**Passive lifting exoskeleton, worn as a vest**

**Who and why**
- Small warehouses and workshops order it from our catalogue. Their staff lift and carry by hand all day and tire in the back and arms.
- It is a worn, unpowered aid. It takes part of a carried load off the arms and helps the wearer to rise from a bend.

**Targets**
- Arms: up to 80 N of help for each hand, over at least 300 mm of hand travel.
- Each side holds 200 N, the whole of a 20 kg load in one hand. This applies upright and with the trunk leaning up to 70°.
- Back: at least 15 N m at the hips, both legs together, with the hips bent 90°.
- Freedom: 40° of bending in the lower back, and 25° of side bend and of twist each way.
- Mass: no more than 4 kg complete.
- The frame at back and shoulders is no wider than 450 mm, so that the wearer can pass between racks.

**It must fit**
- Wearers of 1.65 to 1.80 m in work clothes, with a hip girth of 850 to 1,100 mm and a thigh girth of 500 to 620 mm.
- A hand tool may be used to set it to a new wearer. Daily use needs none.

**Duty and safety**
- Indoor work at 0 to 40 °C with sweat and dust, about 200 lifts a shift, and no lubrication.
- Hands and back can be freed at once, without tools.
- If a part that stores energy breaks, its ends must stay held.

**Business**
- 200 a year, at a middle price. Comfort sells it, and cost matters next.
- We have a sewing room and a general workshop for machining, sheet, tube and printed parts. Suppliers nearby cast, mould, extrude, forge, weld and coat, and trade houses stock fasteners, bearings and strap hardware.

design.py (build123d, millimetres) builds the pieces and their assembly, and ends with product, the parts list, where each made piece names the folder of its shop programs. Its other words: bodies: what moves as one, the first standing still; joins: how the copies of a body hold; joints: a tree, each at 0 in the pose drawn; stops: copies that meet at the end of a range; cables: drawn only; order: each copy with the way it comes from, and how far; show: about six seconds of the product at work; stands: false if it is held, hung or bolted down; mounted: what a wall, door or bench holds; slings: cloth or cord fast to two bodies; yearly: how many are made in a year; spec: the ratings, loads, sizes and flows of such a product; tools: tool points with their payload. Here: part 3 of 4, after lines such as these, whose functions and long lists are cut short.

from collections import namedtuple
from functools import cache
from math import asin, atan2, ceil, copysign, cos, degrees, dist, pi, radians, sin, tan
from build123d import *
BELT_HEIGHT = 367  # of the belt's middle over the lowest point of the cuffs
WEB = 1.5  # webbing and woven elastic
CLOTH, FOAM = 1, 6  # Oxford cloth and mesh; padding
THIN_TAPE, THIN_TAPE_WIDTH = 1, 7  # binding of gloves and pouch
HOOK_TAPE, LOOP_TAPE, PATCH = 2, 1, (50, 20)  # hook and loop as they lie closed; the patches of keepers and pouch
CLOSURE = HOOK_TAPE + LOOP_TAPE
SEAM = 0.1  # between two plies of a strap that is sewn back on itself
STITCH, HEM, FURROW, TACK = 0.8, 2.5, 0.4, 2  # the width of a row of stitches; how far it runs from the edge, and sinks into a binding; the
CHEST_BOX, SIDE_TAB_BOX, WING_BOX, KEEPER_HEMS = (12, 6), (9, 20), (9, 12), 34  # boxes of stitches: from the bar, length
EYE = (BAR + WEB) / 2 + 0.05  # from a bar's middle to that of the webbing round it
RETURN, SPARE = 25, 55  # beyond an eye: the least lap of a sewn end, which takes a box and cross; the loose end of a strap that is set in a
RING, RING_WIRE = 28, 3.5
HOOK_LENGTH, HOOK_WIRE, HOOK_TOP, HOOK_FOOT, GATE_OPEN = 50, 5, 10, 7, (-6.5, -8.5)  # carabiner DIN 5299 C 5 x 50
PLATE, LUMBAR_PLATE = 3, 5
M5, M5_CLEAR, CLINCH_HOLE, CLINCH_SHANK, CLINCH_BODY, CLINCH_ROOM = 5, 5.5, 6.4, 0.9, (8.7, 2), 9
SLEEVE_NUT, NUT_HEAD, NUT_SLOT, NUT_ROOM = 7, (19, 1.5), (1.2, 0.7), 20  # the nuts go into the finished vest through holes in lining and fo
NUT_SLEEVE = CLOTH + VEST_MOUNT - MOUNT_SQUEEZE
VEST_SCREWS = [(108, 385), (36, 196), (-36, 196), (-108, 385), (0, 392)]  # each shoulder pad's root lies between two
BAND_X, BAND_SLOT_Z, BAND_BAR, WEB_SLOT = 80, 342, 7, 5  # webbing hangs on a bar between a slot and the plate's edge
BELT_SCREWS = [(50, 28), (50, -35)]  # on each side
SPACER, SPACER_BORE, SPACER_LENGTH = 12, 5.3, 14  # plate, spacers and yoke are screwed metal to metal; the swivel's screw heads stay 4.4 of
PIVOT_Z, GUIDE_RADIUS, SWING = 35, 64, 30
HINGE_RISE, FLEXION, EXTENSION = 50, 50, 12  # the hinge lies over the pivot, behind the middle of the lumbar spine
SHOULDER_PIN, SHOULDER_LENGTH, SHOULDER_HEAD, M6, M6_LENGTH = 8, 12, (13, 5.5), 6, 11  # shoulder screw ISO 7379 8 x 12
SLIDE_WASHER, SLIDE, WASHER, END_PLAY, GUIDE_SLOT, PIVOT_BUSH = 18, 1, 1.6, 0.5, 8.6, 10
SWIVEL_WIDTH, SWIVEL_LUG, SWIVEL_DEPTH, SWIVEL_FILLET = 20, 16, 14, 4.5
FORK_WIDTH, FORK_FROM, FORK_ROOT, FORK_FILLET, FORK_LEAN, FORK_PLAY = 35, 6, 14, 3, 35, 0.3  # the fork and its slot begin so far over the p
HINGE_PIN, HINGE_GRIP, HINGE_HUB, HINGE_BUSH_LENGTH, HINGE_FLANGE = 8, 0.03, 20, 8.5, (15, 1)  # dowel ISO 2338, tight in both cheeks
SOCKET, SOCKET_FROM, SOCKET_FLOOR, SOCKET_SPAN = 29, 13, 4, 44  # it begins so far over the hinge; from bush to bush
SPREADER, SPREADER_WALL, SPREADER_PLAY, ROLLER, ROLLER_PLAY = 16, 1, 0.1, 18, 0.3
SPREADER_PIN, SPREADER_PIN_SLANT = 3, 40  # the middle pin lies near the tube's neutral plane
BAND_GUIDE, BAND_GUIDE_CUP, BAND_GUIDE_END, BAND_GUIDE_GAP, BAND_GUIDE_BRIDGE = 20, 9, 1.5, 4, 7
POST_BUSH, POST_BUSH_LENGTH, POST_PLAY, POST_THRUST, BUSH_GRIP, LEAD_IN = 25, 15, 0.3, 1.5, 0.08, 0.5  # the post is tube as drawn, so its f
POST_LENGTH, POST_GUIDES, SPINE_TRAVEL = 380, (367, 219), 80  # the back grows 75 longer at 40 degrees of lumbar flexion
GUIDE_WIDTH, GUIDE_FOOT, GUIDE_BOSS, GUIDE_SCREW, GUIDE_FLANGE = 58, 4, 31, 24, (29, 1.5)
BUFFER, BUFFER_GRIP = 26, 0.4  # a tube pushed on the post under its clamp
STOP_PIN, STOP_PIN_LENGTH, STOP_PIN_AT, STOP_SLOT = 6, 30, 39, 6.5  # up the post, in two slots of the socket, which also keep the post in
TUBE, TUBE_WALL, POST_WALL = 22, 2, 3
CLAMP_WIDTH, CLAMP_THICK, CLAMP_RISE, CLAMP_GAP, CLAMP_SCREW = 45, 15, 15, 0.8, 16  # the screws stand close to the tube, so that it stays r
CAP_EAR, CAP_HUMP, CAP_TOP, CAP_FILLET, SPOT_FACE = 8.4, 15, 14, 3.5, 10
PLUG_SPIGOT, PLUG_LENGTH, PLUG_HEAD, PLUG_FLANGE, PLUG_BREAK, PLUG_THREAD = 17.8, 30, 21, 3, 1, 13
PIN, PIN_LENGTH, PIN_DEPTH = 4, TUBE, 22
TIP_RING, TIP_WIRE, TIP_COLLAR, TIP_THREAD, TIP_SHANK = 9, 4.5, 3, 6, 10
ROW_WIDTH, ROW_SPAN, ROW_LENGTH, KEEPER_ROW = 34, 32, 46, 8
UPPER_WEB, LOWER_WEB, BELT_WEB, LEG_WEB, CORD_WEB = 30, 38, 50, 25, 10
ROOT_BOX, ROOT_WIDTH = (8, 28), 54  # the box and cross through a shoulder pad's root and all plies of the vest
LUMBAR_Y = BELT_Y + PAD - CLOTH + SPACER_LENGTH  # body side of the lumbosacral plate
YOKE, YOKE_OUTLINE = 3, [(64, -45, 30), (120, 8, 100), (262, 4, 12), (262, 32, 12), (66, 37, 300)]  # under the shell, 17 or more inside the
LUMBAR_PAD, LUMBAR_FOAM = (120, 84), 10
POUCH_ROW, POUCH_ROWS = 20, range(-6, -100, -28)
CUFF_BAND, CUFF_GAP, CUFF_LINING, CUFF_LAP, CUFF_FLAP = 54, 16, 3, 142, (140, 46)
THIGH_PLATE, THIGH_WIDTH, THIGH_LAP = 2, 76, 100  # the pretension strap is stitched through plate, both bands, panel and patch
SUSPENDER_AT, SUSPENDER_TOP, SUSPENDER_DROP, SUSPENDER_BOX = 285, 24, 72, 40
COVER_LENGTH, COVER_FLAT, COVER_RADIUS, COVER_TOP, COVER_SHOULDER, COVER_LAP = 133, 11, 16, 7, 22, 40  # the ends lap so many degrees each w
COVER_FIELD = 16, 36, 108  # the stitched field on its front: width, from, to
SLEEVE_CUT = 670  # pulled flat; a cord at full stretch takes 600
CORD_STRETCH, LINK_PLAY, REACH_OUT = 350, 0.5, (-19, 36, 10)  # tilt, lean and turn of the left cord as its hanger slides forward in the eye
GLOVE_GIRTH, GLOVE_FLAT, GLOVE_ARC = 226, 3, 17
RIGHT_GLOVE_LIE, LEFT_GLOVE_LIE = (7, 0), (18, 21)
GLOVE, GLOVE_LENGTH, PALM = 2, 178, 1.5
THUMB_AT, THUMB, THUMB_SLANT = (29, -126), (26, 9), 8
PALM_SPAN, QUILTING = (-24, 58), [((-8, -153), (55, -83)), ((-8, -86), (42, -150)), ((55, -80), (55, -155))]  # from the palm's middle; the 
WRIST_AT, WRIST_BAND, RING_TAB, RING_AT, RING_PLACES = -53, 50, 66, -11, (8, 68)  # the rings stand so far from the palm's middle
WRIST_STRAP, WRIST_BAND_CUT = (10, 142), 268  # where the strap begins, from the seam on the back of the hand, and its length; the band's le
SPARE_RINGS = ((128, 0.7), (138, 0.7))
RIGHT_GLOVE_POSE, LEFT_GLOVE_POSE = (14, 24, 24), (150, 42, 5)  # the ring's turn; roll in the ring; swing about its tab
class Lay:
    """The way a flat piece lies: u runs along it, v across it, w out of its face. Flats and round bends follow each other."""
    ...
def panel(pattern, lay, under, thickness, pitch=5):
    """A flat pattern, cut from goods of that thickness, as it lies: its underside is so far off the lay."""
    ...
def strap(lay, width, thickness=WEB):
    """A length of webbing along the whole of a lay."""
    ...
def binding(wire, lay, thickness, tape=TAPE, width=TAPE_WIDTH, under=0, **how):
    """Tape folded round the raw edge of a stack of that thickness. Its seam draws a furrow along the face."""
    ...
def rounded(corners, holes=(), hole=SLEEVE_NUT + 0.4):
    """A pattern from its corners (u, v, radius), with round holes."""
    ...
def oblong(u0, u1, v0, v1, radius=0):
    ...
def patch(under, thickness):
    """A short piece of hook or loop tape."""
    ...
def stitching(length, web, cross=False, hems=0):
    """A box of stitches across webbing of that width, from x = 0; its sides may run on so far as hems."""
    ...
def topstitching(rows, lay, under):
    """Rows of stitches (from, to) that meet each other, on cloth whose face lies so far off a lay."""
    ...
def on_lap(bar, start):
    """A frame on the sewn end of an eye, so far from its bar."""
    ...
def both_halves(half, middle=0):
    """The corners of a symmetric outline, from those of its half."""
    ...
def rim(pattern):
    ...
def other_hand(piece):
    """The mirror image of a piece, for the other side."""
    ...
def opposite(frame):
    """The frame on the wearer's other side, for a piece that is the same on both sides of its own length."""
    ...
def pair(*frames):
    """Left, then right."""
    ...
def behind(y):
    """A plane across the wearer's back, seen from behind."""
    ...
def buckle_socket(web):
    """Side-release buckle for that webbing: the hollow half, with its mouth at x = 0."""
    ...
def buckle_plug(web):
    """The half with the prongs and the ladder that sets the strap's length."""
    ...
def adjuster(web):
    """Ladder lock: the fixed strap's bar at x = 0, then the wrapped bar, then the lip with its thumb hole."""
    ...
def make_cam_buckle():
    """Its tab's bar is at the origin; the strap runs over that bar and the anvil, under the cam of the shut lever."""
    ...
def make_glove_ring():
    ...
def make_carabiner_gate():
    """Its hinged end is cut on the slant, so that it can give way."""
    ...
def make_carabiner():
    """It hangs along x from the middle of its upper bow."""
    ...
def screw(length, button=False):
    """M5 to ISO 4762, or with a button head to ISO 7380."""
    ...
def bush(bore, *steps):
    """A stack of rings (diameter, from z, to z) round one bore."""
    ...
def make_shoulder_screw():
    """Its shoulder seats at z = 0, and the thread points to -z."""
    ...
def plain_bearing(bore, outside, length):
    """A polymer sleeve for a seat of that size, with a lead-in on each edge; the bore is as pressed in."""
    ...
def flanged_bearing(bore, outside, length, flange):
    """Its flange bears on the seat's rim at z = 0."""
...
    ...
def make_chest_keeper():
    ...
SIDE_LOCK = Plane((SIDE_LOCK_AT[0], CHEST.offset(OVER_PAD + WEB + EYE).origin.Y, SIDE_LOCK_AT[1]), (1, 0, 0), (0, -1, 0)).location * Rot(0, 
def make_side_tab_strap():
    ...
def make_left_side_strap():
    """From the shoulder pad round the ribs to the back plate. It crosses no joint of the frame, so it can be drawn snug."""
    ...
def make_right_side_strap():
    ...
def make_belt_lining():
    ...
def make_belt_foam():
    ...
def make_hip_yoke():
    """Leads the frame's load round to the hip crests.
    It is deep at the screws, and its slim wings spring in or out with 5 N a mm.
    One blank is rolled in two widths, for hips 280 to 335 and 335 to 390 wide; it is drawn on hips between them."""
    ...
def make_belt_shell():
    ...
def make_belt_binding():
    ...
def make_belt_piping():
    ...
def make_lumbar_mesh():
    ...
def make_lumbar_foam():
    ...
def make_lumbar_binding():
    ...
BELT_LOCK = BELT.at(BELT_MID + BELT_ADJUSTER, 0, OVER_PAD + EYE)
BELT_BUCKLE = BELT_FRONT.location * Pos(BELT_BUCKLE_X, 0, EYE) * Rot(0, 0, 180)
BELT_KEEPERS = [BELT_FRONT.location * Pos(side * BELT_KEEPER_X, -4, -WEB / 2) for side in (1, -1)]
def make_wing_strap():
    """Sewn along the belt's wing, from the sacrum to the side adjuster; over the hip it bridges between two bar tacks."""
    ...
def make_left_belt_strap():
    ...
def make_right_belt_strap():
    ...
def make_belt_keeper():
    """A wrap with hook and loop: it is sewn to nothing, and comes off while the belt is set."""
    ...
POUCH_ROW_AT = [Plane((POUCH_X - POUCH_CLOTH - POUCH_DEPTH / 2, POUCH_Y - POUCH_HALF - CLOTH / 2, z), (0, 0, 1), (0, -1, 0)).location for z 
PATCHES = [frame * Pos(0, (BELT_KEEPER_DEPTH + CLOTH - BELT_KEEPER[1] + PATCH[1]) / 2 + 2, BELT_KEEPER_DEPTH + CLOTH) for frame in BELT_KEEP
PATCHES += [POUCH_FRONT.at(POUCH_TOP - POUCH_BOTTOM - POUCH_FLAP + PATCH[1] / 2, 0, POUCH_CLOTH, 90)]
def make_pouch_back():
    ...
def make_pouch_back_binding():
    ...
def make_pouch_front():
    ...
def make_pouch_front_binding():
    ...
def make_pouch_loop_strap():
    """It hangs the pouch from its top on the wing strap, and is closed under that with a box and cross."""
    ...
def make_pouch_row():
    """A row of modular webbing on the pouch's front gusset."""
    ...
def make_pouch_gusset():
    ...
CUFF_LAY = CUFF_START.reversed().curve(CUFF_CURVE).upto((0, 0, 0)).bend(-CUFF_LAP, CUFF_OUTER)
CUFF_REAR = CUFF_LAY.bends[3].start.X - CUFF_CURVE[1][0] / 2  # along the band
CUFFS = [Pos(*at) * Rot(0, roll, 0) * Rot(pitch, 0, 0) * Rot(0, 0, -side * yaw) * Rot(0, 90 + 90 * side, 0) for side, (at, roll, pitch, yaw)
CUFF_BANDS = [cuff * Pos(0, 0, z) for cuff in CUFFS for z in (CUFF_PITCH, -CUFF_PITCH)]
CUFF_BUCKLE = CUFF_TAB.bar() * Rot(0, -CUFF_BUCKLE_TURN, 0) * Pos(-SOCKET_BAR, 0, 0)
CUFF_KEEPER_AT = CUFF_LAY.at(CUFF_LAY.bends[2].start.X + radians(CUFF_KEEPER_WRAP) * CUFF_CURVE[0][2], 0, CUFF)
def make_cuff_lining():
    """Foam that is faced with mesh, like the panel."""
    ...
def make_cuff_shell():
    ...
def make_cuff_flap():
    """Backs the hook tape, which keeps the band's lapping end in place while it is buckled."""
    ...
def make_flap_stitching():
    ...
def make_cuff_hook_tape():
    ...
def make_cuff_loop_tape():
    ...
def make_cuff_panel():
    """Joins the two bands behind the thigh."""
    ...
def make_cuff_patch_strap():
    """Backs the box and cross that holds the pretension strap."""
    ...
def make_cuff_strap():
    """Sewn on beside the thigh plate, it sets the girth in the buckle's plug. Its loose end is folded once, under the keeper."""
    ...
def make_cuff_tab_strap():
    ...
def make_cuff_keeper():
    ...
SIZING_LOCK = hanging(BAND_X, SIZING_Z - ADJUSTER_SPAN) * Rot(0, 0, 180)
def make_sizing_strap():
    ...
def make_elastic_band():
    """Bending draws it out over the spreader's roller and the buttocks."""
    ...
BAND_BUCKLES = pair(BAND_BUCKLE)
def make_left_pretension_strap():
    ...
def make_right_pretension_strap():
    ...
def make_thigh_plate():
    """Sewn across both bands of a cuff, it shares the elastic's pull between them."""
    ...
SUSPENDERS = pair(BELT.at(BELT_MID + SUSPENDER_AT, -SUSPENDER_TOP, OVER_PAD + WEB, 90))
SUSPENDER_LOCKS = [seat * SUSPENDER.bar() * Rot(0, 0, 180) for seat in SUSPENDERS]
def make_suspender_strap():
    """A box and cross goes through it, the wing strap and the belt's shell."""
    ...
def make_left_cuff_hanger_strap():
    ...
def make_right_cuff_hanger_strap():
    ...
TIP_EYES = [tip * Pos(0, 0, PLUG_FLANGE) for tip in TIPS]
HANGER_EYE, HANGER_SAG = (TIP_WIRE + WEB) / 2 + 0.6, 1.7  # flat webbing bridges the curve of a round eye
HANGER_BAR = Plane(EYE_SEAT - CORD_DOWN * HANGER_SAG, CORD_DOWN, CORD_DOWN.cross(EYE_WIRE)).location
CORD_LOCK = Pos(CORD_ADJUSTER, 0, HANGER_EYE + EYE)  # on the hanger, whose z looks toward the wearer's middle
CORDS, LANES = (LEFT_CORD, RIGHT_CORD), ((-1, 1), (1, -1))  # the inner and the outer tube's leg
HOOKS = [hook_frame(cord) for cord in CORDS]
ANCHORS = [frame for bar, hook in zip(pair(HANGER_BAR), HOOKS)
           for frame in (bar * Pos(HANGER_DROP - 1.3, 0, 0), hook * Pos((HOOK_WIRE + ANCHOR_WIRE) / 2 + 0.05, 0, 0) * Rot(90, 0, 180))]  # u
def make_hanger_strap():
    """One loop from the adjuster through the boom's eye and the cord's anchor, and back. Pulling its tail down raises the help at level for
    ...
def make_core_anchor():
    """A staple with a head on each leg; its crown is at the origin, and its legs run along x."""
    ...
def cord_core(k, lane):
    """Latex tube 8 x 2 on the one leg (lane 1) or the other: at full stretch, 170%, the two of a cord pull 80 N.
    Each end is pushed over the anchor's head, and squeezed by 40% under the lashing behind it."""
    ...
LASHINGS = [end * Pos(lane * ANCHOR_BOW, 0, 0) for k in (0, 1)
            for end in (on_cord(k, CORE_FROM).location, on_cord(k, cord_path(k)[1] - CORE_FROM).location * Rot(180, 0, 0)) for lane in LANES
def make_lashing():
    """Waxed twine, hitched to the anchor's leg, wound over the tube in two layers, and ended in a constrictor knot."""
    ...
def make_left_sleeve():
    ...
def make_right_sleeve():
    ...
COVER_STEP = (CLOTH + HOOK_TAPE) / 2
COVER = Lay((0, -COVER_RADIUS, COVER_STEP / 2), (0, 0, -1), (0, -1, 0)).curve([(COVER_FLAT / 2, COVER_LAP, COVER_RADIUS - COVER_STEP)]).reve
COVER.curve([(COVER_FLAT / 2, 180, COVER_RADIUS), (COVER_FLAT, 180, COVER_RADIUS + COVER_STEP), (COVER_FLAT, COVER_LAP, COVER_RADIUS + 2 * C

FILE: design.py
COVER_FRONT = COVER.bends[2].start.X - COVER_FLAT / 2
COVERS = [HANGER_BAR, opposite(HANGER_BAR) * Rot(180, 0, 0)]


def cover_pattern():
    """In front, its top rises to the eye."""
    end = COVER.u - 0.5
    top = both_halves([(-3 * COVER_FLAT, -COVER_SHOULDER, 14), (-COVER_FLAT, -COVER_TOP, 14)], COVER_FRONT)
    return rounded([(0.5, -COVER_SHOULDER, 8), *top, (end, -COVER_SHOULDER, 8), (end, -COVER_LENGTH, 8), (0.5, -COVER_LENGTH, 8)])


def make_cord_cover():
    """A flat wrap of napped cloth, which peels open over the adjuster."""
    return panel(cover_pattern(), COVER, 0, CLOTH, pitch=2)


def make_cover_binding():
    return binding(rim(cover_pattern()), COVER, CLOTH, THIN_TAPE, THIN_TAPE_WIDTH, pitch=2.5)


def make_cover_stitching():
    width, top, foot = COVER_FIELD
    sides = COVER_FRONT - width / 2, COVER_FRONT + width / 2
    return topstitching([[(u, -foot) for u in sides], *[((u, -top), (u, -foot)) for u in sides]], COVER, CLOTH)


def make_cover_hook_tape():
    """Sewn under the wrap's outer end, it takes hold in the nap of the inner one."""
    end = COVER.bends[3].start.X - 0.5
    return panel(oblong(end - CORD_WEB, end, 10 - COVER_LENGTH, -COVER_SHOULDER - 10), COVER, -HOOK_TAPE, HOOK_TAPE)


def make_cover_tab_strap():
    """Keeps the opened wrap on the hanger's sewn lap."""
    low, high = HANGER_EYE + 2 * WEB + SEAM, (COVER_FLAT + COVER_STEP) / 2 + COVER_RADIUS - WEB
    return strap(Lay((COVER_SHOULDER - 8, 0, low), (1, 0, 0), (0, 0, 1)).run(10).jog(high - low, 90).run(RETURN), CORD_WEB)


# ---------------------------------------------------------------- gloves, drawn as the right one: z up the arm from the cuff's edge, the palm at -y, the thumb at -x
PALM_MID = GLOVE_GIRTH / 2
RING_SAG = (RING - RING_WIRE) / 2 - 1.2
WRIST_TOP = WRIST_AT + WRIST_BAND / 2
ON_RING_STRAPS = GLOVE + PALM + 2 * WEB + SEAM


def glove_lay(fold, slid):
    """From the seam on the back of the hand, by the thumb, a turn and a half."""
    curve = (PALM_MID - 2 * GLOVE_FLAT - radians(180 - 2 * GLOVE_ARC) * fold) / radians(2 * GLOVE_ARC)
    depth = fold * cos(radians(GLOVE_ARC)) + GLOVE_FLAT * sin(radians(GLOVE_ARC)) + curve * (1 - cos(radians(GLOVE_ARC)))
    start = Pos(0, depth - curve, 0) * Rot(0, 0, -degrees(slid / curve)) * Plane((0, curve, 0), (-1, 0, 0), (0, 1, 0)).location
    return Lay.on(start).bend(-GLOVE_ARC - degrees(slid / curve), curve).curve([(GLOVE_FLAT, 180 - 2 * GLOVE_ARC, fold), (GLOVE_FLAT, 2 * GLOVE_ARC, curve)] * 3)


RIGHT_HAND, LEFT_HAND = glove_lay(*RIGHT_GLOVE_LIE), glove_lay(*LEFT_GLOVE_LIE)
RIGHT_TABS, LEFT_TABS = [[lay.at(PALM_MID - u, RING_AT, GLOVE + PALM + WEB / 2 + EYE, -90) for u in RING_PLACES] for lay in (RIGHT_HAND, LEFT_HAND)]


def glove_pattern():
    """The hand's end is cut back on the side of the little finger."""
    end = GLOVE_GIRTH - 3
    return rounded([(3, 0, 10), (3, 8 - GLOVE_LENGTH, 10), (GLOVE_GIRTH / 4, -GLOVE_LENGTH - 6, 100), (3 * GLOVE_GIRTH / 4, 10 - GLOVE_LENGTH, 100), (end, 6 - GLOVE_LENGTH, 10), (end, 0, 10)])


def thumb_hole(grown=0):
    with BuildSketch() as hole:
        with Locations((PALM_MID - THUMB_AT[0], THUMB_AT[1])):
            SlotOverall(2 * (THUMB[0] + grown), 2 * (THUMB[1] + grown), rotation=90 + THUMB_SLANT)
    return hole.sketch


def glove_shell(lay):
    with BuildSketch() as pattern:
        add(glove_pattern())
        add(thumb_hole(), mode=Mode.SUBTRACT)
    return panel(pattern.sketch, lay, 0, GLOVE, pitch=2)


def glove_binding(lay):
    return binding(rim(glove_pattern()), lay, GLOVE, THIN_TAPE, THIN_TAPE_WIDTH, pitch=3.5)


def thumb_binding(lay):
    return binding(rim(thumb_hole()), lay, GLOVE, THIN_TAPE, THIN_TAPE_WIDTH, pitch=4, way=-1)


def palm(lay):
    """Quilted grip cloth; under the wrist band the first ring's strap is sewn on it."""
    top, (thumb, edge) = WRIST_TOP - 1, PALM_SPAN
    with BuildSketch() as pattern:
        with Locations((PALM_MID, 0)):
            Polygon((thumb, top), (thumb, 8 - GLOVE_LENGTH), (edge, 19 - GLOVE_LENGTH), (edge, top), align=None)
        add(thumb_hole(THIN_TAPE_WIDTH + 0.3), mode=Mode.SUBTRACT)
    return panel(pattern.sketch.faces().sort_by(SortBy.AREA)[-1], lay, GLOVE, PALM, pitch=2)


def palm_stitching(lay):
    """Quilts the palm to the shell."""
    return topstitching([[(PALM_MID + u, v) for u, v in ends] for ends in QUILTING], lay, GLOVE + PALM)


def thumb_strap(lay):
    """Under the wrist band the second ring's strap is sewn on it; it leads that pull on to the ball of the thumb."""
    start = PALM_MID - RING_PLACES[1] - CORD_WEB / 2 - 2
    return panel(oblong(start, lay.beyond(start, LEG_WEB, GLOVE + WEB / 2), 18 - GLOVE_LENGTH, WRIST_TOP - 1), lay, GLOVE, WEB, pitch=2)


def wrist_tape(lay, start, length, under, thickness=WEB):
    end = lay.beyond(start, length, ON_RING_STRAPS + under + thickness / 2)
    return panel(oblong(start, end, WRIST_TOP - WRIST_BAND, WRIST_TOP), lay, ON_RING_STRAPS + under, thickness, pitch=2)


def wrist_band(lay):
    """Loop tape, sewn across both ring straps only; from there it runs free round the wrist, and draws the open shell shut, down to a girth of 150."""
    return wrist_tape(lay, PALM_MID - RING_PLACES[1] - CORD_WEB / 2, WRIST_BAND_CUT, 0)


def wrist_hook_tape(lay):
    return wrist_tape(lay, WRIST_STRAP[0], WRIST_STRAP[1] - 6, WEB, HOOK_TAPE)


def wrist_strap(lay):
    """Sewn with its hook tape to the band's free end; it closes anywhere on the band."""
    return wrist_tape(lay, *WRIST_STRAP, WEB + HOOK_TAPE)


def wrist_stitching(lay):
    """Round the hook tape, on the strap's face."""
    face = ON_RING_STRAPS + 2 * WEB + HOOK_TAPE
    start, sides = WRIST_STRAP[0] + HEM, (WRIST_TOP - HEM, WRIST_TOP - WRIST_BAND + HEM)
    end = lay.beyond(start, WRIST_STRAP[1] - 3 * HEM, face)
    return topstitching([[(end, v) for v in sides], *[((start, v), (end, v)) for v in sides]], lay, face)


def make_right_glove_shell():
    return glove_shell(RIGHT_HAND)


def make_left_glove_shell():
    return other_hand(glove_shell(LEFT_HAND))


def make_right_glove_binding():
    return glove_binding(RIGHT_HAND)


def make_left_glove_binding():
    return other_hand(glove_binding(LEFT_HAND))


def make_right_thumb_binding():
    return thumb_binding(RIGHT_HAND)


def make_left_thumb_binding():
    return other_hand(thumb_binding(LEFT_HAND))


def make_right_palm():
    return palm(RIGHT_HAND)


def make_left_palm():
    return other_hand(palm(LEFT_HAND))


def make_right_palm_stitching():
    return palm_stitching(RIGHT_HAND)


def make_left_palm_stitching():
    return other_hand(palm_stitching(LEFT_HAND))


def make_right_thumb_strap():
    return thumb_strap(RIGHT_HAND)


def make_left_thumb_strap():
    return other_hand(thumb_strap(LEFT_HAND))


def make_right_wrist_band():
    return wrist_band(RIGHT_HAND)


def make_left_wrist_band():
    return other_hand(wrist_band(LEFT_HAND))


def make_right_wrist_hook_tape():
    return wrist_hook_tape(RIGHT_HAND)


def make_left_wrist_hook_tape():
    return other_hand(wrist_hook_tape(LEFT_HAND))


def make_right_wrist_strap():
    return wrist_strap(RIGHT_HAND)


def make_left_wrist_strap():
    return other_hand(wrist_strap(LEFT_HAND))


def make_right_wrist_stitching():
    return wrist_stitching(RIGHT_HAND)


def make_left_wrist_stitching():
    return other_hand(wrist_stitching(LEFT_HAND))


def make_ring_strap():
    """Both plies run on under the wrist band, and four bar tacks go through band, strap and glove."""
    return strap(Lay.from_bar(Pos(), tail=RING_TAB - 13).run(RING_TAB), CORD_WEB)


def hung(hook, tab, pose):
    """The frames of a ring that hangs in a carabiner, and of the glove that hangs in it by that tab."""
    turn, roll, swing = pose
    link = (hook * Pos(HOOK_LENGTH - HOOK_WIRE - (HOOK_WIRE + RING_WIRE) / 2 - LINK_PLAY, 0, 0)).position
    ring = Pos(link) * Rot(0, 0, turn) * Plane((0, 0, (RING_WIRE - RING) / 2), (0, 0, -1), (0, -1, 0)).location
    return link, ring, ring * Rot(0, 0, -roll) * Pos(RING_SAG, 0, 0) * Rot(0, -swing, 0) * tab.inverse()


(LEFT_LINK, LEFT_RING, LEFT_GLOVE), (RIGHT_LINK, RIGHT_RING, RIGHT_GLOVE) = hung(HOOKS[0], opposite(LEFT_TABS[1]), LEFT_GLOVE_POSE), hung(HOOKS[1], RIGHT_TABS[0], RIGHT_GLOVE_POSE)
RING_TABS = [LEFT_GLOVE * opposite(tab) for tab in LEFT_TABS[::-1]] + [RIGHT_GLOVE * tab for tab in RIGHT_TABS]  # the first of each glove carries it
LEFT_SPARE_RING, RIGHT_SPARE_RING = [tab * Rot(0, turn, 0) * Pos(-RING_SAG - slip, 0, 0) for tab, (turn, slip) in zip(RING_TABS[1::2], SPARE_RINGS)]
RINGS = [LEFT_RING, LEFT_SPARE_RING, RIGHT_RING, RIGHT_SPARE_RING]


# ---------------------------------------------------------------- assembly
WORN = Pos(0, 0, BELT_HEIGHT)
FLIP = Rot(0, 180, 0)
VEST_MOUNTS = [BACK * Pos(x, z) for x, z in VEST_SCREWS]
BELT_MOUNTS = [LUMBAR * Pos(x, z) for x, z in both_halves(BELT_SCREWS)]


def placed(piece, frames):
    return [WORN * frame * piece for frame in frames]


if __name__ == "__main__":
    assembly = Compound(children=[
        WORN * LUMBAR * make_lumbosacral_plate(),  # Lumbosacral plate-1
        WORN * BACK * make_back_plate(),  # Back plate-1
        WORN * SWIVEL * make_swivel(),  # Swivel-1
        WORN * HINGE * make_post_socket(),  # Post socket-1
        WORN * HINGE * Rot(0, 90, 0) * Pos(0, 0, -FORK_WIDTH / 2) * make_hinge_pin(),  # Hinge pin-1
        *placed(flanged_bearing(HINGE_PIN + 0.05, PIVOT_BUSH, HINGE_BUSH_LENGTH, HINGE_FLANGE), HINGE_BUSHES),  # Hinge bush
        WORN * SPREADER_AT * make_band_spreader(),  # Band spreader-1
        *placed(make_band_guide(), BAND_GUIDES),  # Band guide
        *placed(bush(SPREADER + ROLLER_PLAY, (ROLLER, -BELT_WEB / 2, BELT_WEB / 2)), [frame * Rot(0, 90, 0) for frame in BAND_GUIDES]),  # Band roller
        *placed(bush(1.8, (SPREADER_PIN, -BAND_GUIDE / 2, BAND_GUIDE / 2)), [SPREADER_AT * pin for pin in SPREADER_PINS]),  # Spreader pin
        WORN * POST * make_spine_post(),  # Spine post-1
        WORN * LUMBAR * Pos(0, PIVOT_Z) * plain_bearing(SHOULDER_PIN + 0.05, PIVOT_BUSH, LUMBAR_PLATE),  # Pivot bush-1
        *placed(make_shoulder_screw(), [frame * Pos(0, 0, -SHOULDER_SEAT) for frame in SWIVEL_SCREWS]),  # Shoulder screw with thread lock
        *placed(bush(SHOULDER_PIN + 0.2, (SLIDE_WASHER, 0, SLIDE)), [frame * Pos(0, 0, z) for z in (0, SLIDE + LUMBAR_PLATE + END_PLAY) for frame in SWIVEL_SCREWS]),  # Slide washer
        *placed(bush(8.4, (16, 0, WASHER)), [frame * Pos(0, 0, 2 * SLIDE + LUMBAR_PLATE + END_PLAY) for frame in SWIVEL_SCREWS]),  # Washer
        *placed(plain_bearing(TUBE + POST_PLAY, POST_BUSH, POST_BUSH_LENGTH), [POST * Pos(0, 0, LEAD_IN + z) for z in (SOCKET_SPAN, 0)]),  # Post bush
        WORN * POST * bush(12, (POST_BUSH - 1, -POST_THRUST, 0)),  # Post washer-1
        WORN * POST * Pos(0, 0, STOP_PIN_AT) * Rot(0, 90, 0) * bush(3.6, (STOP_PIN, -STOP_PIN_LENGTH / 2, STOP_PIN_LENGTH / 2)),  # Stop pin-1
        *placed(make_post_guide(), GUIDES),  # Post guide
        *placed(flanged_bearing(TUBE + POST_PLAY, POST_BUSH, POST_BUSH_LENGTH, GUIDE_FLANGE), GUIDE_BUSHES),  # Guide bush
        WORN * Pos(0, POST_Y, POST_CLAMP_Z - CLAMP_THICK / 2) * bush(TUBE - BUFFER_GRIP, (BUFFER, -BUFFER_LENGTH, 0)),  # Post buffer-1
        WORN * POST_CLAMP * make_post_clamp_cap(),  # Post clamp cap-1
        WORN * behind(CARRIER_Y).location * make_band_carrier(),  # Band carrier-1
        *placed(make_glide(), GLIDES),  # Glide
        *placed(make_clamp_base(), [*BOOM_CLAMPS, POST_CLAMP]),  # Clamp base
        *placed(make_clamp_cap(), BOOM_CLAMPS),  # Clamp cap
        *placed(make_clinch_nut(), [frame * Pos(0, 0, -CLAMP_RISE - PLATE) * FLIP for frame in BACK_NUTS]),  # Clinch nut
        *placed(make_clinch_nut(), [frame * Pos(0, 0, -SPACER_LENGTH - YOKE) * FLIP for frame in BELT_MOUNTS]),  # Hardened clinch nut
        *placed(screw(30), [frame * Pos(0, 0, CAP_EAR) for frame in CLAMP_SCREWS] + POST_CLAMP_SCREWS),  # Clamp screw
        *placed(screw(35), [frame * Pos(0, 0, CAP_TOP) for frame in CROSS_BOLTS]),  # Cross bolt
        *placed(screw(10, True), [frame * Pos(0, 0, GUIDE_FOOT - CLAMP_RISE) for frame in GUIDE_SCREWS]),  # Post guide screw with thread lock
        *placed(screw(10, True), [frame * Pos(0, 0, PLATE) for frame in VEST_MOUNTS]),  # Pad screw with thread lock
        *placed(make_sleeve_nut(), VEST_MOUNTS),  # Sleeve nut
        *placed(screw(25, True), [frame * Pos(0, 0, LUMBAR_PLATE) for frame in BELT_MOUNTS]),  # Yoke screw with thread lock
        *placed(bush(SPACER_BORE, (SPACER, -SPACER_LENGTH, 0)), BELT_MOUNTS),  # Yoke spacer
        WORN * BOOMS[0] * make_left_boom(),  # Left boom-1
        WORN * BOOMS[1] * make_right_boom(),  # Right boom-1
        *placed(make_tip_plug(), TIPS),  # Tip plug
        *placed(bush(2.4, (PIN, -PIN_LENGTH / 2, PIN_LENGTH / 2)), [tip * Pos(0, 0, -PIN_DEPTH) * Rot(90, 0, 0) for tip in TIPS]),  # Tip pin
        *placed(make_tip_eye(), TIP_EYES),  # Tip eye
        *placed(end_cap(TUBE_WALL), FEET),  # Boom end cap
        WORN * POST * Pos(0, 0, POST_LENGTH) * end_cap(POST_WALL),  # Post end cap-1
        *placed(make_boom_foam(), BOOMS),  # Boom foam
        *placed(make_boom_cover(), BOOMS),  # Boom cover
        WORN * make_vest_mount_pad(),  # Vest mount pad-1
        WORN * make_vest_shell(),  # Vest shell-1
        WORN * make_vest_foam(),  # Vest foam-1
        WORN * make_vest_lining(),  # Vest lining-1
        WORN * make_vest_binding(),  # Vest binding-1
        WORN * make_left_shoulder_lining(),  # Left shoulder lining-1
        WORN * make_left_shoulder_foam(),  # Left shoulder foam-1
        WORN * make_left_shoulder_shell(),  # Left shoulder shell-1
        WORN * make_left_shoulder_binding(),  # Left shoulder binding-1
        WORN * make_left_shoulder_piping(),  # Left shoulder piping-1
        WORN * make_left_shoulder_strap(),  # Left shoulder strap-1
        WORN * make_right_shoulder_lining(),  # Right shoulder lining-1
        WORN * make_right_shoulder_foam(),  # Right shoulder foam-1
        WORN * make_right_shoulder_shell(),  # Right shoulder shell-1
        WORN * make_right_shoulder_binding(),  # Right shoulder binding-1
        WORN * make_right_shoulder_piping(),  # Right shoulder piping-1
        WORN * make_right_shoulder_strap(),  # Right shoulder strap-1
        *placed(stitching(ROOT_BOX[1], ROOT_WIDTH, cross=True), ROOT_SEAMS),  # Root stitching
        *placed(make_cam_buckle(), pair(CAM)),  # Cam buckle
        *placed(make_cam_tab_strap(), pair(CAM)),  # Cam tab strap
        *placed(make_side_tab_strap(), pair(SIDE_LOCK * Rot(0, 0, 180))),  # Side tab strap

        *placed(stitching(SIDE_TAB_BOX[1], LOWER_WEB), pair(on_lap(SIDE_LOCK * Rot(0, 0, 180), SIDE_TAB_BOX[0]))),  # Side tab stitching
        WORN * on_lap(socket_bar(UPPER_BUCKLE), CHEST_BOX[0]) * stitching(CHEST_BOX[1], UPPER_WEB, cross=True),  # Chest stitching-1
        *placed(make_webbing_row(), pair(*ROW_AT)),  # Webbing row
        *placed(make_keeper_row(), pair(*KEEPER_ROW_AT)),  # Keeper row
        *placed(stitching(TACK, ROW_WIDTH), ROW_TACKS),  # Row stitching
        WORN * UPPER_BUCKLE * buckle_socket(UPPER_WEB),  # Upper buckle socket-1
        WORN * UPPER_BUCKLE * buckle_plug(UPPER_WEB),  # Upper buckle plug-1
        WORN * make_left_upper_chest_strap(),  # Left upper chest strap-1
        WORN * make_right_upper_chest_strap(),  # Right upper chest strap-1
        WORN * LOWER_BUCKLE * buckle_socket(LOWER_WEB),  # Lower buckle socket-1
        WORN * LOWER_BUCKLE * buckle_plug(LOWER_WEB),  # Lower buckle plug-1
        WORN * make_left_lower_chest_strap(),  # Left lower chest strap-1
        WORN * make_right_lower_chest_strap(),  # Right lower chest strap-1
        WORN * CHEST_KEEPER * make_chest_keeper(),  # Chest keeper-1
        *placed(adjuster(LOWER_WEB), pair(SIDE_LOCK)),  # Side adjuster
        WORN * make_left_side_strap(),  # Left side strap-1
        WORN * make_right_side_strap(),  # Right side strap-1
        WORN * make_belt_shell(),  # Belt shell-1
        WORN * make_hip_yoke(),  # Hip yoke-1
        WORN * make_belt_foam(),  # Belt foam-1
        WORN * make_belt_lining(),  # Belt lining-1
        WORN * make_belt_binding(),  # Belt binding-1
        WORN * make_belt_piping(),  # Belt piping-1
        *placed(make_lumbar_mesh(), [Pos(), Pos(0, -LUMBAR_FOAM - CLOTH, 0)]),  # Lumbar mesh
        WORN * make_lumbar_foam(),  # Lumbar foam-1
        WORN * make_lumbar_binding(),  # Lumbar binding-1
        *placed(make_wing_strap(), [Pos(), FLIP]),  # Wing strap
        *placed(adjuster(BELT_WEB), pair(BELT_LOCK) + pair(SIZING_LOCK)),  # Wide adjuster
        WORN * make_left_belt_strap(),  # Left belt strap-1
        WORN * make_right_belt_strap(),  # Right belt strap-1
        *placed(buckle_socket(BELT_WEB), [BELT_BUCKLE, *BAND_BUCKLES]),  # Wide buckle socket
        *placed(buckle_plug(BELT_WEB), [BELT_BUCKLE, *BAND_BUCKLES]),  # Wide buckle plug
        *placed(make_belt_keeper(), BELT_KEEPERS),  # Belt keeper
        *placed(stitching(PATCH[1] - 2 * HEM, PATCH[0], hems=KEEPER_HEMS), [frame * Pos(0, HEM - PATCH[1] / 2, CLOSURE + CLOTH) * Rot(0, 0, 90) for frame in PATCHES[:2]]),  # Keeper stitching
        *placed(stitching(WING_BOX[1], BELT_WEB), pair(on_lap(BELT_LOCK * Rot(0, 0, 180), WING_BOX[0]))),  # Wing stitching
        *placed(patch(0, LOOP_TAPE), PATCHES),  # Loop patch
        *placed(patch(LOOP_TAPE, HOOK_TAPE), PATCHES),  # Hook patch
        WORN * make_pouch_back(),  # Pouch back-1
        WORN * make_pouch_back_binding(),  # Pouch back binding-1
        WORN * make_pouch_front(),  # Pouch front-1
        WORN * make_pouch_front_binding(),  # Pouch front binding-1
        WORN * make_pouch_gusset(),  # Pouch gusset-1
        WORN * make_pouch_loop_strap(),  # Pouch loop strap-1
        *placed(make_pouch_row(), POUCH_ROW_AT),  # Pouch row
        *placed(make_cuff_lining(), CUFF_BANDS),  # Cuff lining
        *placed(make_cuff_shell(), CUFF_BANDS),  # Cuff shell
        *placed(make_cuff_flap(), CUFF_BANDS),  # Cuff flap
        *placed(make_flap_stitching(), CUFF_BANDS),  # Flap stitching
        *placed(make_cuff_hook_tape(), CUFF_BANDS),  # Cuff hook tape
        *placed(make_cuff_loop_tape(), CUFF_BANDS),  # Cuff loop tape
        *placed(make_cuff_strap(), CUFF_BANDS),  # Cuff strap
        *placed(make_cuff_keeper(), [band * CUFF_KEEPER_AT for band in CUFF_BANDS]),  # Cuff keeper
        *placed(make_cuff_tab_strap(), CUFF_BANDS),  # Cuff tab strap
        *placed(buckle_socket(UPPER_WEB), [band * CUFF_BUCKLE for band in CUFF_BANDS]),  # Cuff buckle socket
        *placed(buckle_plug(UPPER_WEB), [band * CUFF_BUCKLE for band in CUFF_BANDS]),  # Cuff buckle plug
        *placed(make_cuff_panel(), CUFFS),  # Cuff panel
        *placed(make_cuff_patch_strap(), CUFFS),  # Cuff patch strap
        *placed(stitching(THIGH_LAP - 2 * HEM, BELT_WEB, cross=True), [cuff * CUFF_LAY.at(CUFF_REAR, THIGH_LAP / 2 - HEM, -CUFF_LINING - WEB, 90) * FLIP for cuff in CUFFS]),  # Cuff stitching
        *placed(make_thigh_plate(), CUFFS),  # Thigh plate
        *placed(make_sizing_strap(), [Pos(), Pos(-2 * BAND_X, 0, 0)]),  # Sizing strap
        *placed(make_elastic_band(), [Pos(), Pos(-2 * BAND_X, 0, 0)]),  # Elastic band
        WORN * make_left_pretension_strap(),  # Left pretension strap-1
        WORN * make_right_pretension_strap(),  # Right pretension strap-1
        *placed(make_suspender_strap(), SUSPENDERS),  # Suspender strap
        *placed(stitching(SUSPENDER_BOX, LEG_WEB, cross=True), [seat * Pos(HEM, 0, WEB / 2) for seat in SUSPENDERS]),  # Suspender stitching
        *placed(adjuster(LEG_WEB), SUSPENDER_LOCKS),  # Suspender adjuster
        WORN * make_left_cuff_hanger_strap(),  # Left cuff hanger strap-1
        WORN * make_right_cuff_hanger_strap(),  # Right cuff hanger strap-1
        *placed(make_hanger_strap(), pair(HANGER_BAR)),  # Hanger strap
        *placed(adjuster(CORD_WEB), pair(HANGER_BAR * CORD_LOCK)),  # Cord adjuster
        *placed(make_core_anchor(), ANCHORS),  # Core anchor
        WORN * cord_core(0, LANES[0][0]),  # Left inner core-1
        WORN * cord_core(0, LANES[0][1]),  # Left outer core-1
        WORN * cord_core(1, LANES[1][0]),  # Right inner core-1
        WORN * cord_core(1, LANES[1][1]),  # Right outer core-1
        *placed(make_lashing(), LASHINGS),  # Lashing
        WORN * make_left_sleeve(),  # Left sleeve-1
        WORN * make_right_sleeve(),  # Right sleeve-1
        *placed(make_cord_cover(), COVERS),  # Cord cover
        *placed(make_cover_binding(), COVERS),  # Cover binding
        *placed(make_cover_stitching(), COVERS),  # Cover stitching
        *placed(make_cover_hook_tape(), COVERS),  # Cover hook tape
        *placed(make_cover_tab_strap(), pair(HANGER_BAR)),  # Cover tab strap
        *placed(make_carabiner(), HOOKS),  # Carabiner
        *placed(make_carabiner_gate(), HOOKS),  # Carabiner gate
        *placed(make_glove_ring(), RINGS),  # Glove ring
        *placed(make_ring_strap(), RING_TABS),  # Ring strap
        WORN * LEFT_GLOVE * make_left_glove_shell(),  # Left glove shell-1
        WORN * LEFT_GLOVE * make_left_glove_binding(),  # Left glove binding-1
        WORN * LEFT_GLOVE * make_left_thumb_binding(),  # Left thumb binding-1
        WORN * LEFT_GLOVE * make_left_palm(),  # Left palm-1
        WORN * LEFT_GLOVE * make_left_palm_stitching(),  # Left palm stitching-1
        WORN * LEFT_GLOVE * make_left_thumb_strap(),  # Left thumb strap-1
        WORN * LEFT_GLOVE * make_left_wrist_band(),  # Left wrist band-1
        WORN * LEFT_GLOVE * make_left_wrist_hook_tape(),  # Left wrist hook tape-1
        WORN * LEFT_GLOVE * make_left_wrist_strap(),  # Left wrist strap-1
        WORN * LEFT_GLOVE * make_left_wrist_stitching(),  # Left wrist stitching-1
        WORN * RIGHT_GLOVE * make_right_glove_shell(),  # Right glove shell-1
        WORN * RIGHT_GLOVE * make_right_glove_binding(),  # Right glove binding-1
        WORN * RIGHT_GLOVE * make_right_thumb_binding(),  # Right thumb binding-1
        WORN * RIGHT_GLOVE * make_right_palm(),  # Right palm-1
        WORN * RIGHT_GLOVE * make_right_palm_stitching(),  # Right palm stitching-1
        WORN * RIGHT_GLOVE * make_right_thumb_strap(),  # Right thumb strap-1
        WORN * RIGHT_GLOVE * make_right_wrist_band(),  # Right wrist band-1
        WORN * RIGHT_GLOVE * make_right_wrist_hook_tape(),  # Right wrist hook tape-1
        WORN * RIGHT_GLOVE * make_right_wrist_strap(),  # Right wrist strap-1
        WORN * RIGHT_GLOVE * make_right_wrist_stitching(),  # Right wrist stitching-1
    ])


# ---------------------------------------------------------------- the product
SIDES = ((1, "Left"), (2, "Right"))
GREY, BLACK, WEBBING = "#4a4b52 fabric", "#1f2024 fabric", "#36373c fabric"
HARDWARE, BEARING, STEEL = ("#3a3c44 plastic", "acetal (POM)"), ("dark grey plastic", "PA6-GF30"), ("stainless steel", "stainless steel 304")
UP, DOWN, FRONT, REAR = [0, 0, 1], [0, 0, -1], [0, -1, 0], [0, 1, 0]


def both(*names):
    return [f"{side} {name}" for name in names for _, side in SIDES]


def copies(*names):
    """A name without a number is its piece's only copy."""
    return [name if name[-1].isdigit() else f"{name}-1" for name in names]


def some(name, first, last):
    return [f"{name}-{k}" for k in range(first, last + 1)]


def made(material, finish, *names, **words):
    return {name: {"folder": name.lower().replace(" ", "_"), "material": material, "finish": finish, **words} for name in names}


def sewn(finish, *names, **words):
    return made("fabric", finish, *names, **words)


def bought(article, finish, material, *names, **words):
    return {name: {"bought": article, "finish": finish, "material": material, **words} for name in names}


def thread(male, d, pitch, start, end):
    return {"male": male, "d": d, "pitch": pitch, "from": start, "to": end}


def joined(how, first, *others):
    return [[*copies(first, other), how] for other in others]


def worn(point):
    return [round(value, 2) for value in (WORN * Pos(point)).position]


def shift(frame, *steps):
    """A move that is given along a frame's own axes."""
    return [round(value, 4) for value in (frame * Pos(*steps)).position - frame.position]


def along(frame, sign=1):
    return shift(frame, 0, 0, sign)


def put(way, travel, *names):
    return [{"put": copies(*names), "from": way, "travel": travel}]


def laid(how, *names):
    """Webbing is threaded through its hardware, and tape is wound round an edge, one after the other."""
    return [{"put": [name], "in_place": how} for name in copies(*names)]


def group(name, steps, way, travel):
    return [{"group": name, "steps": steps}, {"put": [f"@{name}"], "from": way, "travel": travel}]


PIECES = {
    **made("aluminium 6061-T6", "black anodised aluminium", "Back plate", "Clamp base", "Clamp cap", "Post guide", "Left boom", "Right boom", "Spine post",
           "Post socket", "Band spreader"),
    **made("aluminium 6061-T6", "black anodised aluminium", "Post clamp cap", threads=[thread(False, M5, 0.8, [x, 0, CLAMP_GAP / 2], [x, 0, CAP_EAR]) for x in (CLAMP_SCREW, -CLAMP_SCREW)]),
    **made("aluminium 6061-T6", "black anodised aluminium", "Swivel",
           threads=[thread(False, M6, 1, [0, SHOULDER_SEAT - SWIVEL_FACE, z], [0, SWIVEL_DEPTH - SWIVEL_FACE, z]) for z in (0, -GUIDE_RADIUS)]),
    **made("aluminium 7075-T6", "black anodised aluminium", "Hip yoke", "Band carrier", "Lumbosacral plate"),
    **made("aluminium 6061-T6", "aluminium", "Tip plug", threads=[thread(False, TIP_THREAD, 1, [0, 0, PLUG_FLANGE], [0, 0, PLUG_FLANGE - PLUG_THREAD])]),
    **made("stainless steel 304", "stainless steel", "Core anchor"),
    **made("PP", "black plastic", "Thigh plate"),
    **made("PA12", "black plastic", "Band guide"),
    **made("foam", "#2c2c2e foam", "Vest mount pad", "Vest foam", "Belt foam", "Lumbar foam", *both("shoulder foam")),
    **made("foam", BLACK, "Cuff lining", "Cuff panel"),
    **sewn(GREY, "Vest shell", "Belt shell", "Pouch back", "Pouch front", *both("shoulder shell")),
    **sewn(BLACK, "Vest lining", "Belt lining", "Lumbar mesh", "Pouch gusset", *both("shoulder lining")),
    **sewn("#62626b fabric", "Cuff shell", "Cuff flap"),
    **sewn("#23242e fabric", "Cord cover"),
    **sewn("#25262c fabric", *both("glove shell")),
    **sewn("#3c3f46 fabric", *both("palm", "wrist strap")),
    **sewn("#2e2f34 fabric", "Webbing row", "Keeper row", "Pouch row", "Chest keeper", "Belt keeper", "Cuff keeper"),
    **sewn(WEBBING, "Cam tab strap", "Side tab strap", "Wing strap", "Cuff strap", "Cuff tab strap", "Cuff patch strap", "Sizing strap", "Hanger strap", "Cover tab strap", "Ring strap",
           "Suspender strap", "Pouch loop strap", *both("shoulder strap", "upper chest strap", "lower chest strap", "side strap", "belt strap", "pretension strap", "cuff hanger strap", "thumb strap"), flexible=True),
    **bought("woven elastic 50 mm, 110 N at 100% stretch, 140% at most, by the metre", "#2e2f34 fabric", "fabric", "Elastic band"),
    **bought(f"woven nylon sleeving 35 mm, by the metre, cut {SLEEVE_CUT} long", "#585866 fabric", "fabric", *both("sleeve")),
    **bought("woven nylon sleeving 35 mm, by the metre", "#4b4c58 fabric", "fabric", "Boom cover"),
    **bought("loop tape 50 mm, by the metre", BLACK, "fabric", "Loop patch", *both("wrist band")),
    **bought("hook tape 50 mm, by the metre", BLACK, "fabric", "Hook patch", *both("wrist hook tape")),
    **bought("loop tape 38 mm, by the metre", BLACK, "fabric", "Cuff loop tape"),
    **bought("hook tape 38 mm, by the metre", BLACK, "fabric", "Cuff hook tape"),
    **bought("hook tape 10 mm, by the metre", BLACK, "fabric", "Cover hook tape"),
    **bought("binding tape 30 mm, by the metre", "#2d2e33 fabric", "fabric", "Vest binding", "Belt binding", "Lumbar binding", *both("shoulder binding")),
    **bought("binding tape 20 mm, by the metre", "#33353b fabric", "fabric", "Pouch back binding", "Pouch front binding", "Cover binding", *both("glove binding", "thumb binding")),
    **bought("reflective piping 3 mm, by the metre", "#c4c6ca fabric", "fabric", "Belt piping", *both("shoulder piping")),
    **bought("foam tube 32 x 5, by the metre", "#2c2c2e foam", "foam", "Boom foam"),
    **bought("latex tube 8 x 2, by the metre", "black rubber", "rubber NR", *both("inner core", "outer core")),
    **bought("bonded nylon sewing thread, by the metre", BLACK, "fabric", "Chest stitching", "Side tab stitching", "Keeper stitching", "Wing stitching", "Cuff stitching",
             "Root stitching", "Row stitching", "Cover stitching", "Flap stitching", "Suspender stitching", *both("palm stitching", "wrist stitching")),
    **bought("whipping twine 0.6, by the metre", "black fabric", "fabric", "Lashing"),
    **bought("side-release buckle 30 mm", *HARDWARE, "Upper buckle socket", "Upper buckle plug", "Cuff buckle socket", "Cuff buckle plug"),
    **bought("side-release buckle 38 mm", *HARDWARE, "Lower buckle socket", "Lower buckle plug"),
    **bought("side-release buckle 50 mm, set from both sides", *HARDWARE, "Wide buckle socket", "Wide buckle plug"),
    **bought("cam buckle 30 mm", *HARDWARE, "Cam buckle"),
    **bought("ladder lock 10 mm", *HARDWARE, "Cord adjuster"),
    **bought("ladder lock 25 mm", *HARDWARE, "Suspender adjuster"),
    **bought("ladder lock 38 mm", *HARDWARE, "Side adjuster"),
    **bought("ladder lock 50 mm", *HARDWARE, "Wide adjuster"),
    **bought("carabiner DIN 5299 C 5 x 50", *STEEL, "Carabiner", "Carabiner gate"),
    **bought("welded ring 21 x 3.5", *STEEL, "Glove ring"),
    **bought("eye bolt M6 x 10, with thread lock", *STEEL, "Tip eye", threads=[thread(True, TIP_THREAD, 1, [0, 0, 0], [0, 0, -TIP_SHANK])]),
    **bought("shoulder screw ISO 7379 8 x 12, M6", *STEEL, "Shoulder screw with thread lock", threads=[thread(True, M6, 1, [0, 0, 0], [0, 0, -M6_LENGTH])]),
    **bought("spring pin ISO 8752 4 x 22", *STEEL, "Tip pin"),
    **bought("spring pin ISO 8752 6 x 30", *STEEL, "Stop pin"),
    **bought("spring pin ISO 8752 3 x 20", *STEEL, "Spreader pin"),
    **bought("polymer plain bearing 8 x 10 x 5", *BEARING, "Pivot bush"),
    **bought("polymer plain bearing 22 x 25 x 15", *BEARING, "Post bush"),
    **bought("polymer flanged bearing 22 x 25 x 16.5", *BEARING, "Guide bush"),
    **bought("polymer flanged bearing 8 x 10 x 9.5", *BEARING, "Hinge bush"),
    **bought("polymer plain bearing 16 x 18 x 50", *BEARING, "Band roller"),
    **bought("push-in glide 12 x 3.5, stem 5", *HARDWARE, "Glide"),
    **bought("polyurethane tube 26 x 2, by the metre", "black rubber", "TPU", "Post buffer"),
    **bought(f"spacer sleeve {SPACER} x {SPACER_BORE} x {SPACER_LENGTH}", "black anodised aluminium", "aluminium 6061-T6", "Yoke spacer"),
    **bought("sleeve nut M5 x 6 with slotted flat head 19", *STEEL, "Sleeve nut", threads=[thread(False, M5, 0.8, [0, 0, 0], [0, 0, -NUT_SLEEVE - NUT_HEAD[1]])]),
    **bought("polymer thrust washer 8 x 18 x 1", *BEARING, "Slide washer"),
    **bought("polymer thrust washer 12 x 24 x 1.5", *BEARING, "Post washer"),
    **bought("ribbed tube insert 22 x 2", "black plastic", "LDPE", "Boom end cap", flexible=True),
    **bought("ribbed tube insert 22 x 3", "black plastic", "LDPE", "Post end cap", flexible=True),
    **bought("self-clinching nut M5, hardened stainless, for sheet to 90 HRB", "stainless steel", "stainless steel 420", "Hardened clinch nut",
             threads=[thread(False, M5, 0.8, [0, 0, CLINCH_BODY[1]], [0, 0, -CLINCH_SHANK])]),
    "Clinch nut": {"bought": "CLINCH M5"},
    "Hinge pin": {"bought": "ISO2338 8x35"},
    "Washer": {"bought": "ISO7089 M8"},
    "Clamp screw": {"bought": "ISO4762 M5x30"},
    "Cross bolt": {"bought": "ISO4762 M5x35"},
    "Pad screw with thread lock": {"bought": "ISO7380 M5x10"},
    "Post guide screw with thread lock": {"bought": "ISO7380 M5x10"},
    "Yoke screw with thread lock": {"bought": "ISO7380 M5x25"},
}

PLATE_NUTS, YOKE_NUTS = some("Clinch nut", 1, len(BACK_NUTS)), some("Hardened clinch nut", 1, len(BELT_MOUNTS))
BODIES = {"belt": copies("Lumbosacral plate"),
          "swivel": copies("Swivel", "Hinge pin", *some("Slide washer", 1, 4), *[copy for name in ("Shoulder screw with thread lock", "Washer") for copy in some(name, 1, 2)]),
          "socket": copies("Post socket", "Post washer", "Band spreader", *some("Spreader pin", 1, 3),
                           *[copy for name in ("Hinge bush", "Post bush", "Band guide", "Band roller") for copy in some(name, 1, 2)]),
          "post": copies("Spine post", "Post end cap", "Stop pin", "Post buffer", "Post clamp cap", "Clamp base-5", "Band carrier",
                         *some("Clamp screw", 9, 10), *some("Glide", 1, 2), *some("Sizing strap", 1, 2), *some("Wide adjuster", 3, 4), *some("Elastic band", 1, 2)),
          "back": copies("Back plate", "Vest mount pad", "Vest shell", "Vest foam", "Vest lining", "Vest binding", "Chest keeper", "Chest stitching",
                         "Upper buckle socket", "Upper buckle plug", "Lower buckle socket", "Lower buckle plug", *PLATE_NUTS, *some("Clamp screw", 1, 8), *some("Row stitching", 1, len(ROW_TACKS)),
                         *[copy for name in ("Pad screw with thread lock", "Sleeve nut") for copy in some(name, 1, len(VEST_SCREWS))],
                         *[copy for name in ("Clamp base", "Clamp cap", "Post guide screw with thread lock", "Root stitching", "Webbing row", "Keeper row") for copy in some(name, 1, 4)],
                         *[copy for name in ("Post guide", "Guide bush", "Cross bolt", "Boom end cap", "Tip plug", "Tip pin", "Tip eye", "Boom foam", "Boom cover", "Cam buckle", "Cam tab strap",
                                             "Side tab strap", "Side tab stitching", "Side adjuster") for copy in some(name, 1, 2)],
                         *both("boom", "shoulder lining", "shoulder foam", "shoulder shell", "shoulder binding", "shoulder piping", "shoulder strap", "upper chest strap", "lower chest strap", "side strap"))}
JOINS = [
    *joined("press", "Back plate", *PLATE_NUTS), *joined("press", "Hip yoke", *YOKE_NUTS), *joined("press", "Lumbosacral plate", "Pivot bush"), *joined("press", "Swivel", "Hinge pin"),
    *joined("press", "Post socket", *some("Hinge bush", 1, 2), *some("Post bush", 1, 2), "Spreader pin-1"), *joined("press", "Band spreader", *some("Spreader pin", 1, 3)),
    *joined("press", "Band guide-1", "Spreader pin-2"), *joined("press", "Band guide-2", "Spreader pin-3"),
    *joined("press", "Spine post", "Stop pin", "Post end cap", "Post buffer"), *joined("press", "Band carrier", *some("Glide", 1, 2)),
    *joined("sew", "Vest binding", "Vest shell", "Vest lining"), *joined("glue", "Vest foam", "Vest lining"),
    *joined("sew", "Belt shell", "Belt binding", "Belt piping"), *joined("sew", "Belt lining", "Belt binding", "Lumbar binding"), *joined("glue", "Belt foam", "Belt lining", "Hip yoke"),
    *joined("sew", "Lumbar binding", "Lumbar mesh-1", "Lumbar mesh-2"), *joined("glue", "Lumbar foam", "Lumbar mesh-2"),
    *joined("sew", "Pouch back", "Pouch back binding", "Hook patch-3", "Pouch loop strap"), *joined("tie", "Pouch loop strap", "Wing strap-2"), *joined("sew", "Pouch front", "Pouch front binding", "Loop patch-3"),
    *joined("sew", "Pouch gusset", "Pouch back", "Pouch front", *some("Pouch row", 1, len(POUCH_ROWS))),
    *joined("tie", "Left upper chest strap", "Upper buckle socket"), *joined("tie", "Right upper chest strap", "Upper buckle plug"), *joined("sew", "Left upper chest strap", "Chest stitching"),
    *joined("tie", "Left lower chest strap", "Lower buckle socket"), *joined("tie", "Right lower chest strap", "Lower buckle plug"), *joined("sew", "Right lower chest strap", "Chest keeper"),
    *joined("tie", "Left belt strap", "Wide buckle plug-1"), *joined("tie", "Right belt strap", "Wide buckle socket-1"),
]


def mirrored(joint, tilt=0, lean=0, turn=0):
    """The same setting of the left and the right ball joint."""
    return {f"{hand} {joint}.{axis}": angle for hand, sign in (("left", 1), ("right", -1)) for axis, angle in (("tilt", sign * tilt), ("lean", lean), ("turn", sign * turn))}


def stoop(hips, flexion, back, cords):
    return {"left hip": hips, "right hip": hips, "flexion": flexion, "spine slide": back, "left stretch": cords, "right stretch": cords}


CORDS_OUT = mirrored("swing", *REACH_OUT)
# The wearer's shoulders lift the back plate on its slide, and it falls back on to the post clamp.
# No metal stops the flexion, so the cords cannot prise the post against the belt: it ends where the vest's front meets the belt.
JOINTS = [{"name": "side bend", "type": "hinge", "on": "belt", "moves": "swivel", "at": worn((0, LUMBAR_Y + LUMBAR_PLATE / 2, PIVOT_Z)), "axis": REAR, "range": [-SWING, SWING], "after": CORDS_OUT},
          {"name": "flexion", "type": "hinge", "on": "swivel", "moves": "socket", "at": worn(HINGE.position), "axis": [1, 0, 0], "range": [-EXTENSION, FLEXION],
           "after": CORDS_OUT | {"spine slide": SPINE_TRAVEL}, "holds_by": "hand"},
          {"name": "twist", "type": "hinge", "on": "socket", "moves": "post", "at": worn(POST.position), "axis": UP, "range": [-SWING, SWING], "after": CORDS_OUT},
          {"name": "spine slide", "type": "slide", "on": "post", "moves": "back", "at": worn(POST_CLAMP.position), "axis": UP, "range": [0, SPINE_TRAVEL], "holds_by": "hand"}]
STOPS = [{"joint": joint, "at": end, "between": copies(*between)} for end in (-SWING, SWING)
         for joint, between in (("side bend", ("Shoulder screw with thread lock-2", "Lumbosacral plate")), ("twist", ("Stop pin", "Post socket")))]
STOPS += [{"joint": "flexion", "at": -EXTENSION, "between": copies("Post socket", "Swivel")}]
STOPS += [{"joint": "spine slide", "at": 0, "between": ["Guide bush-1", "Clamp base-5"]}, {"joint": "spine slide", "at": SPINE_TRAVEL, "between": ["Guide bush-2", "Post buffer-1"]}]
SLINGS, CABLES, TOOLS = [], [], []
